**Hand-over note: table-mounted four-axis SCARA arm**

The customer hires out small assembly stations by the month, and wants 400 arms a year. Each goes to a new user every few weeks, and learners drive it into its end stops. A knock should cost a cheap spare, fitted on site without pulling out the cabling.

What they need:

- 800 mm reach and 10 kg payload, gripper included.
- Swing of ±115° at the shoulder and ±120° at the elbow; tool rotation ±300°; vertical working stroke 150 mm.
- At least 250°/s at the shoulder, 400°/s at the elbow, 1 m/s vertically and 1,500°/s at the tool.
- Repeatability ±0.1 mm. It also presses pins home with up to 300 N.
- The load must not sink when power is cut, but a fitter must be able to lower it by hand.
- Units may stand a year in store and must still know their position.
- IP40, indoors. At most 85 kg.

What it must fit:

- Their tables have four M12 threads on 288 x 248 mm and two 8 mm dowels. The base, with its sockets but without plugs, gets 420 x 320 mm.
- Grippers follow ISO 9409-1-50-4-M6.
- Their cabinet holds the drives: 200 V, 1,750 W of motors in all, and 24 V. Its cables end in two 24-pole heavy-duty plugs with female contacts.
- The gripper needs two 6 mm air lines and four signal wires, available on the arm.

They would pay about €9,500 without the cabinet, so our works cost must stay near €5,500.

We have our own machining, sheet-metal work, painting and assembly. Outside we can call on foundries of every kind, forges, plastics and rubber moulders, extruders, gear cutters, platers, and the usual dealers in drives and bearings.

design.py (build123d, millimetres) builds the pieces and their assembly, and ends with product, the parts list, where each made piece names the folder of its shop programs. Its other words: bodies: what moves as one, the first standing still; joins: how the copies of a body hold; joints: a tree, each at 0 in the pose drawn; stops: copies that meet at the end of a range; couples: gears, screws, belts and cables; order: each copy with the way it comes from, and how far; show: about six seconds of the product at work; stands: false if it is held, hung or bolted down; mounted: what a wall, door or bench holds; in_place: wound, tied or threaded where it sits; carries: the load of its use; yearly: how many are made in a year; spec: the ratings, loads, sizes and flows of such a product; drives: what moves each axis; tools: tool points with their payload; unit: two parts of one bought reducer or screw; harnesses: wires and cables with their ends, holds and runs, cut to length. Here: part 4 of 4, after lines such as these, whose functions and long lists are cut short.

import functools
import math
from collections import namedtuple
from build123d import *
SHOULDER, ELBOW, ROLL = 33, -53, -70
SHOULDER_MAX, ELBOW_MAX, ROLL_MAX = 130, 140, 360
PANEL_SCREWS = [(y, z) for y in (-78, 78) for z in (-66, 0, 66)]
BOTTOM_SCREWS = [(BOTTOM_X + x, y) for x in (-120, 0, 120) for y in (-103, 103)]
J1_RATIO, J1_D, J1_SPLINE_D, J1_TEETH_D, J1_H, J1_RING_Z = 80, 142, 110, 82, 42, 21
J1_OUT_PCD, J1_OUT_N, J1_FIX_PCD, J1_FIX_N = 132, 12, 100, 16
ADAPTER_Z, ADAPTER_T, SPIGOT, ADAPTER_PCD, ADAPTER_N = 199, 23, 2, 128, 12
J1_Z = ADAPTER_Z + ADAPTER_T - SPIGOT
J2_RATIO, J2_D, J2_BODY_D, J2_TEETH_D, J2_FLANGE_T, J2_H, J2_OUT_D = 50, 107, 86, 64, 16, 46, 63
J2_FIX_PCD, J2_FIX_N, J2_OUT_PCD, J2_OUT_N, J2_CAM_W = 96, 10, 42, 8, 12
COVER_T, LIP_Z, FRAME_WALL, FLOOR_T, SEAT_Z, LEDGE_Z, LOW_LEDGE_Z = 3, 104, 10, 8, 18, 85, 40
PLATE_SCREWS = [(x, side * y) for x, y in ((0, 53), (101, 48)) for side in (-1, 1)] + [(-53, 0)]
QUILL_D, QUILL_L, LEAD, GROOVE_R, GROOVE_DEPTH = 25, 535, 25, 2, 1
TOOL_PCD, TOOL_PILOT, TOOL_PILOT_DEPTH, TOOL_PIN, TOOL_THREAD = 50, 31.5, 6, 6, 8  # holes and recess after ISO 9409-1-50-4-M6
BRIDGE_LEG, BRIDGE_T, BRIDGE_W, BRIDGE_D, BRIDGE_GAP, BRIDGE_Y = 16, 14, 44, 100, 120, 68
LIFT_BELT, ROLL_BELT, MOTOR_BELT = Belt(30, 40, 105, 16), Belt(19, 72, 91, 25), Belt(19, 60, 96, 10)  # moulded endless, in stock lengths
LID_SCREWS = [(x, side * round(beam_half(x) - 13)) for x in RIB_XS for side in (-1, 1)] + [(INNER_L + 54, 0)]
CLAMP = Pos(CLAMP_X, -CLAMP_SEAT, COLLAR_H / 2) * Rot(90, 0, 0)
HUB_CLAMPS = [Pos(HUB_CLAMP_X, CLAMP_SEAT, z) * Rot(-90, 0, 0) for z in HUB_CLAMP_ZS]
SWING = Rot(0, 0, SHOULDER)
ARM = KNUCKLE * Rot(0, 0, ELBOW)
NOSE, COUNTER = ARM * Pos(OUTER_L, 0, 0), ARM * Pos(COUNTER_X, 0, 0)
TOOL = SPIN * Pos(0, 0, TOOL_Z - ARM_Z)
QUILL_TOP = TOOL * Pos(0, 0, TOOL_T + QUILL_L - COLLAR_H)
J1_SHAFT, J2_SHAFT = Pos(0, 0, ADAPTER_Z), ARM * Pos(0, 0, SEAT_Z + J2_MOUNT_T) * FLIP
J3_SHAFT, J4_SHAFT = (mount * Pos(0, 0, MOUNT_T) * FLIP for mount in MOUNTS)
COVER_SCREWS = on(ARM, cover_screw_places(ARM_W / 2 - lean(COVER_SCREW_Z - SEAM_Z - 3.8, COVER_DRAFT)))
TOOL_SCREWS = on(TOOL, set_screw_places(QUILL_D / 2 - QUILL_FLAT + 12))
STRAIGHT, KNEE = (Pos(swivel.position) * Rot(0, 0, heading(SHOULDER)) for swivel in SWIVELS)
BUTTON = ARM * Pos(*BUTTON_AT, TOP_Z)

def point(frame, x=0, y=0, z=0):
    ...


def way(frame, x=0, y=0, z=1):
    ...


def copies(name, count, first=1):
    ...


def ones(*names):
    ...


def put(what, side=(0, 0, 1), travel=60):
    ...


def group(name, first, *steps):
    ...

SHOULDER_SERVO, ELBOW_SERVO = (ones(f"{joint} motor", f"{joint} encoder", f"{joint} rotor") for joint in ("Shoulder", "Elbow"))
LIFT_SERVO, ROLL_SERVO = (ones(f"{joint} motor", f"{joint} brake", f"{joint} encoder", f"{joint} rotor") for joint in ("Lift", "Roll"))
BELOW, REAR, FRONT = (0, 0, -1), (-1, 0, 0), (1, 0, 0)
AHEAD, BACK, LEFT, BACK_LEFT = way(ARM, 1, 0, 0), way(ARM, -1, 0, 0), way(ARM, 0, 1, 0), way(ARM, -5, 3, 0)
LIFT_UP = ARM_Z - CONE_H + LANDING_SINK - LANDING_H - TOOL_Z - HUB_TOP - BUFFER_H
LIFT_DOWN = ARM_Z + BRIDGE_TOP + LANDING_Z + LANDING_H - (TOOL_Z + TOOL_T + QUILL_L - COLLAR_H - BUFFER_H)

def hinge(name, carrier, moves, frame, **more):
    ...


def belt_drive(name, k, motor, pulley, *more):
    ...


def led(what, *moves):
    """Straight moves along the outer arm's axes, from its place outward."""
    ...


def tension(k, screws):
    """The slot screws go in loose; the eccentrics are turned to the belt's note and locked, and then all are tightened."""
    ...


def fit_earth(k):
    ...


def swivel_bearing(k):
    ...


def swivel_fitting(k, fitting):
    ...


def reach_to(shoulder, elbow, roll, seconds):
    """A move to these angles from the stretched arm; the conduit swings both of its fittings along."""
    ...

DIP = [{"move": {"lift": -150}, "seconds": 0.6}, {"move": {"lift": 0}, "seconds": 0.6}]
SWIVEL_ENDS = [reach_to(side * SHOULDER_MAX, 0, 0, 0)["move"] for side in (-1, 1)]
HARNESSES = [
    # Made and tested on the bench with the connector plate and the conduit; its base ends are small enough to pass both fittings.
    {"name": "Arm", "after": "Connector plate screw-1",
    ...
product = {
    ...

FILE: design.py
    "joints": [
        hinge("shoulder", "base", "inner link", Pos(0, 0, J1_Z + 30), range=[-SHOULDER_MAX - SHOULDER, SHOULDER_MAX - SHOULDER]),
        hinge("elbow", "inner link", "outer arm", ARM * Pos(0, 0, -34), range=[-ELBOW_MAX - ELBOW, ELBOW_MAX - ELBOW]),
        hinge("roll", "outer arm", "spline nut", NOSE, range=[-ROLL_MAX - ROLL, ROLL_MAX - ROLL]),
        # The quill's travel from buffer to buffer. The controller's rated stroke of 170 mm runs from 0 to -170: 2 clear of the top buffer, and above the mounting face.
        # The collar bears on the snap ring and keeps the quill in its nuts; at either end a disc and a ring take the 33 J of a full-speed overrun in about 8 mm.
        {"name": "lift", "type": "slide", "on": "spline nut", "moves": "quill", "at": point(NOSE), "axis": [0, 0, 1], "range": [LIFT_DOWN, LIFT_UP]},
        hinge("ball nut", "outer arm", "ball nut", NOSE * Pos(0, 0, LEDGE_Z + BRIDGE_LEG)),
        hinge("shoulder rotor", "base", "shoulder rotor", J1_SHAFT), hinge("elbow rotor", "outer arm", "elbow rotor", J2_SHAFT),
        hinge("lift rotor", "outer arm", "lift rotor", J3_SHAFT), hinge("roll rotor", "outer arm", "roll rotor", J4_SHAFT),
        hinge("countershaft", "outer arm", "countershaft", COUNTER * Pos(0, 0, LEDGE_Z)),
        # The conduit turns both swivels. The upper one has its bearing in the outer arm, on the elbow's axis;
        # it keeps its heading while the outer arm turns under it, so it is listed on the inner link
        hinge("base swivel", "base", "base swivel", STRAIGHT, range=sorted(end["base swivel"] for end in SWIVEL_ENDS), holds_by="load"),
        hinge("arm swivel", "inner link", "arm swivel", KNEE, range=sorted(end["arm swivel"] for end in SWIVEL_ENDS), holds_by="load"),
        {"name": "brake button", "type": "slide", "on": "outer arm", "moves": "brake button", "at": point(BUTTON), "axis": [0, 0, -1], "range": [0, 2.5]},
    ],
    # The link's flank meets the shoulder buffer at 130.6 degrees. A crash crushes this by half, which takes about 160 J, and at 134 the link lands on
    # the pad's iron corner, 3 mm short of conduit flange and air unions; a crushed buffer is renewed. The outer arm meets its bumper at 150.
    # The controller keeps the quill off the base's rear and its plugs: with the shoulder past 90 degrees, the elbow folds no more than 125 the same way.
    "stops": [{"joint": "lift", "at": LIFT_UP, "between": ["Buffer disc-2", "Landing buffer-2"]}, {"joint": "lift", "at": LIFT_DOWN, "between": ["Buffer disc-1", "Landing buffer-1"]}],
    "couples": [
        {"follows": "shoulder rotor", "drive": "shoulder", "ratio": -J1_RATIO, "between": ones("Shoulder wave generator", "Shoulder flexspline"), "unit": True},
        {"follows": "elbow rotor", "drive": "elbow", "ratio": J2_RATIO, "between": ones("Elbow wave generator", "Elbow flexspline"), "unit": True},
        # the ball nut also turns one to one with the roll, which keeps the quill's height; only the lift's share is listed
        {"follows": "ball nut", "drive": "lift", "ratio": -360 / LEAD, "between": ones("Ball nut", "Quill"), "unit": True},
        {"follows": "lift rotor", "drive": "ball nut", "ratio": LIFT_BELT.large / LIFT_BELT.small, "between": ones("Lift motor pulley", "Lift pulley"), "belt": "Lift belt-1"},
        {"follows": "countershaft", "drive": "roll", "ratio": ROLL_BELT.large / ROLL_BELT.small, "between": ones("Small counter pulley", "Roll pulley"), "belt": "Roll belt-1"},
        {"follows": "roll rotor", "drive": "countershaft", "ratio": MOTOR_BELT.large / MOTOR_BELT.small, "between": ones("Roll motor pulley", "Large counter pulley"), "belt": "Roll motor belt-1"},
    ],
    "drives": [
        {"joint": "shoulder", "by": ones("Shoulder motor", "Shoulder rotor"), "rated": 134, "peak": 395, "speed": 300},
        {"joint": "elbow", "by": ones("Elbow motor", "Elbow rotor"), "rated": 44, "peak": 127, "speed": 473.5},
        # during a roll the lift motor turns the ball nut along with the quill, which then keeps its height
        # the lift's peak is for speeding up, when rotor, pulleys and nut take all but 350 N of it; pressing is limited to the rated force
        {"joint": "lift", "by": ones("Lift motor", "Lift rotor"), "rated": 383, "peak": 1150, "speed": 1134, "brake": True, "with": "roll"},
        # the roll's drive is limited to its peak; at top speed the teeth in mesh at both small pulleys bear 25 N m, more than the motor can give
        {"joint": "roll", "by": ones("Roll motor", "Roll rotor"), "rated": 7.3, "peak": 19, "speed": 1875, "brake": True},
    ],
    "tools": [{"on": "Tool flange-1", "at": point(TOOL), "payload_kg": 10}],
    "carries": [{"on": ["Tool flange-1"], "newtons": 98}],
    "harnesses": HARNESSES,
    "order": [
        group("shoulder motor", SHOULDER_SERVO, put("Shoulder pilot O-ring-1"), put("Motor flange-1"), put(copies("Shoulder motor screw", 4), BELOW, 130),
              put("Flange O-ring-1"), put("Shoulder key-1", FRONT, 10), put("Shoulder wave generator-1"), put("End washer-1"), put("End screw-1")),
        # the shoulder is stacked upside down on the link's flat top, the base last, so that all its screws are driven downward; then it is turned over
        group("shoulder", "Inner link-1", put("Bumper pin-1"), put("Link O-ring-1", BELOW), put(ones("Shoulder circular spline", "Shoulder output ring", "Shoulder flexspline"), BELOW),
              put(copies("Shoulder output screw", J1_OUT_N), BELOW, 80),
              put("Adapter O-ring-1", BELOW), put("Shoulder adapter-1", BELOW), put(copies("Shoulder spline screw", J1_FIX_N), BELOW),
              put("@shoulder motor", BELOW), put(copies("Motor flange screw", 4), BELOW, 130),
              put("Base-1", BELOW, 150), put(copies("Adapter screw", ADAPTER_N), BELOW, 220), *fit_earth(3)),
        {"put": ["@shoulder"]}, put("Elbow bumper-1"), put("Shoulder buffer-1"),
        group("elbow", "Arm frame-1", put(copies("Bridge dowel", 2)), put(copies("Blanking screw", 4), BELOW), put("Elbow O-ring-1", BELOW),
              put(ones("Elbow circular spline", "Elbow flexspline"), BELOW), put(copies("Elbow spline screw", J2_FIX_N), BELOW), put("Elbow dowel-1", BELOW)),
        put("@elbow"), put("Pressure ring-1", BELOW), put(copies("Elbow output screw", J2_OUT_N), BELOW),
        {"put": ["Link lid-1"], "path": [[0, 0, -3], point(SWING, 100)]}, put(copies("Lid screw", len(LID_SCREWS)), BELOW, 15),
        put(ones("Spline nut ring", "Spline nut"), travel=150), put(copies("Spline ring screw", 6), travel=110),
        group("cone", "Nose cone-1", put("Landing buffer-2", BELOW)), put("@cone", BELOW), put(copies("Cone screw", 3), BELOW),
        group("bearings", "Countershaft housing-1", put(ones("Bearing outer ring", "Bearing inner ring")), put(ones("Inner spacer", "Outer spacer")),
              put(["Bearing outer ring-2", "Bearing inner ring-2"]), put("Circlip-1")),
        # each endless belt is hung on a flanged pulley on the bench, and goes in with it
        group("countershaft", "Countershaft-1", put("Countershaft key-1", AHEAD, 10), put("Large counter pulley-1", travel=90), {"put": ["Roll motor belt-1"], "in_place": "threaded"},
              put("Small counter pulley-1"), led("Roll belt-1", (-40, 0, 0), (0, 0, 60))),
        put("@countershaft", travel=110), put("Roll pulley-1", travel=80), put(copies("Roll pulley screw", 6), travel=80),
        belt_drive("roll drive", 2, ROLL_SERVO, "Roll motor pulley-1"), led("@roll drive", (16, 0, 0), (0, 0, 110)),
        belt_drive("lift drive", 1, LIFT_SERVO, "Lift motor pulley-1", put("Pulley keeper-1", BELOW), put("Keeper screw-1", BELOW), led("Lift belt-1", (-120, 0, 0), (0, 0, -40))),
        put("@lift drive", travel=110),
        # the countershaft's bearings and the quill come down through the lift belt's loop
        put("@bearings"), put("Countershaft washer-1"), put("Countershaft screw-1"),
        group("quill", ones("Quill", "Ball nut", "Ball nut ring"), put("Nut bridge-1", travel=380), put(copies("Nut ring screw", 6), BELOW),
              put("Lift pulley-1", BELOW, 190), put(copies("Lift pulley screw", 6), BELOW), put("Nut cap-1", travel=340), put(copies("Nut cap screw", 3)),
              put("Landing buffer-1", travel=320)),
        put("@quill", travel=220), put(copies("Bridge screw", 4)),
        *tension(3, copies("Housing screw", 4)), *tension(2, copies("Motor plate screw", 4, 5)), *tension(1, copies("Motor plate screw", 4)),
        group("tool flange", "Tool flange-1", put("Buffer disc-2")),
        put("@tool flange", BELOW), *[put(copy, way(place), 20) for copy, place in zip(copies("Tool flange screw", 2), TOOL_SCREWS)],
        put(copies("Tool clamp screw", 2), way(TOOL * HUB_CLAMPS[0]), 30),
        *fit_earth(4), *fit_earth(5), put("Harness bracket-1", travel=140), put(copies("Bracket screw", 4), travel=150),
        # the elbow's motor goes in through the bracket's top with its flange and wave generator, and is changed the same way
        group("elbow motor", ELBOW_SERVO, put("Elbow pilot O-ring-1", BELOW), put("Elbow motor flange-1", BELOW), put(copies("Elbow motor screw", 4), travel=130),
              put("Elbow flange O-ring-1", BELOW), put("Motor key-1", AHEAD, 10), put("Elbow wave generator-1", BELOW), put("End washer-2", BELOW), put("End screw-2", BELOW)),
        put("@elbow motor", travel=240), put(copies("Elbow flange screw", 4), travel=210),
        group("arm swivel", "Conduit flange-2", swivel_bearing(2)),
        group("connector plate", "Connector plate-1", put("@arm swivel"), put(copies("Arm swivel screw", 4)), put(copies("Arm air union", 2)), put(copies("Union nut", 2), BELOW),
              put(ones("Brake button body", "Brake button")), put("Button nut-1", BELOW), put("User socket-2"), put("Socket nut-2", BELOW), *fit_earth(6),
              *swivel_fitting(2, "Knee fitting")),
        put("@connector plate"), put(copies("Connector plate screw", len(PLATE_SCREWS)), travel=20),
        # the cover comes over the conduit's free end and the knee fitting once the harness is plugged and tied in the open arm
        led("Arm cover-1", (0, 0, 30), (-13, -5.5, 0), (0, 0, 350)),
        put(copies("Cover screw", 2), way(COVER_SCREWS[0]), 20), put(copies("Cover screw", 2, 3), way(COVER_SCREWS[2]), 20),
        group("base swivel", "Conduit flange-1", swivel_bearing(1), *swivel_fitting(1, "Straight fitting")),
        put("@base swivel"), put(copies("Base swivel screw", 4), travel=100), put(copies("Base air union", 2)),
        group("shelf", "Cable shelf-1", put(copies("Standoff", 4)), put("Encoder board-1"), put(copies("Board screw", 4)), put("Battery-1"), put(copies("Battery screw", 2)),
              *fit_earth(1), *fit_earth(2)),
        group("rear panel", "Rear panel-1", put(copies("Inlet", 2), REAR), put(copies("Inlet screw", 8), REAR), put("User socket-1", REAR), put("Socket nut-1", FRONT),
              put("@shelf", FRONT), put(copies("Shelf screw", 2), REAR)),
        put("@rear panel", REAR, 160), put(copies("Panel screw", len(PANEL_SCREWS)), REAR),
        group("collar", "Stop collar-1", put("Buffer disc-1", BELOW)), put("@collar"),
        # the collar is slid down past the groove, and drawn back up over the ring
        put("Quill snap ring-1", travel=20), put("Collar screw-1", way(QUILL_TOP * CLAMP), 30),
        put("Bottom plate-1", BELOW), put(copies("Bottom screw", len(BOTTOM_SCREWS)), BELOW),
    ],
    "show": [reach_to(-10, -70, 110, 1.2), *DIP, reach_to(45, 60, -250, 1.6), *DIP, reach_to(SHOULDER, ELBOW, ROLL, 1.2)],
    "stands": False,
    "mounted": ["Base-1"],
    "spec": {"grams": 73000, "volts": 200, "watts": 1750, "ip": 40, "mates": [["Tool flange-1", f"PCD {TOOL_PCD}"]]},
}
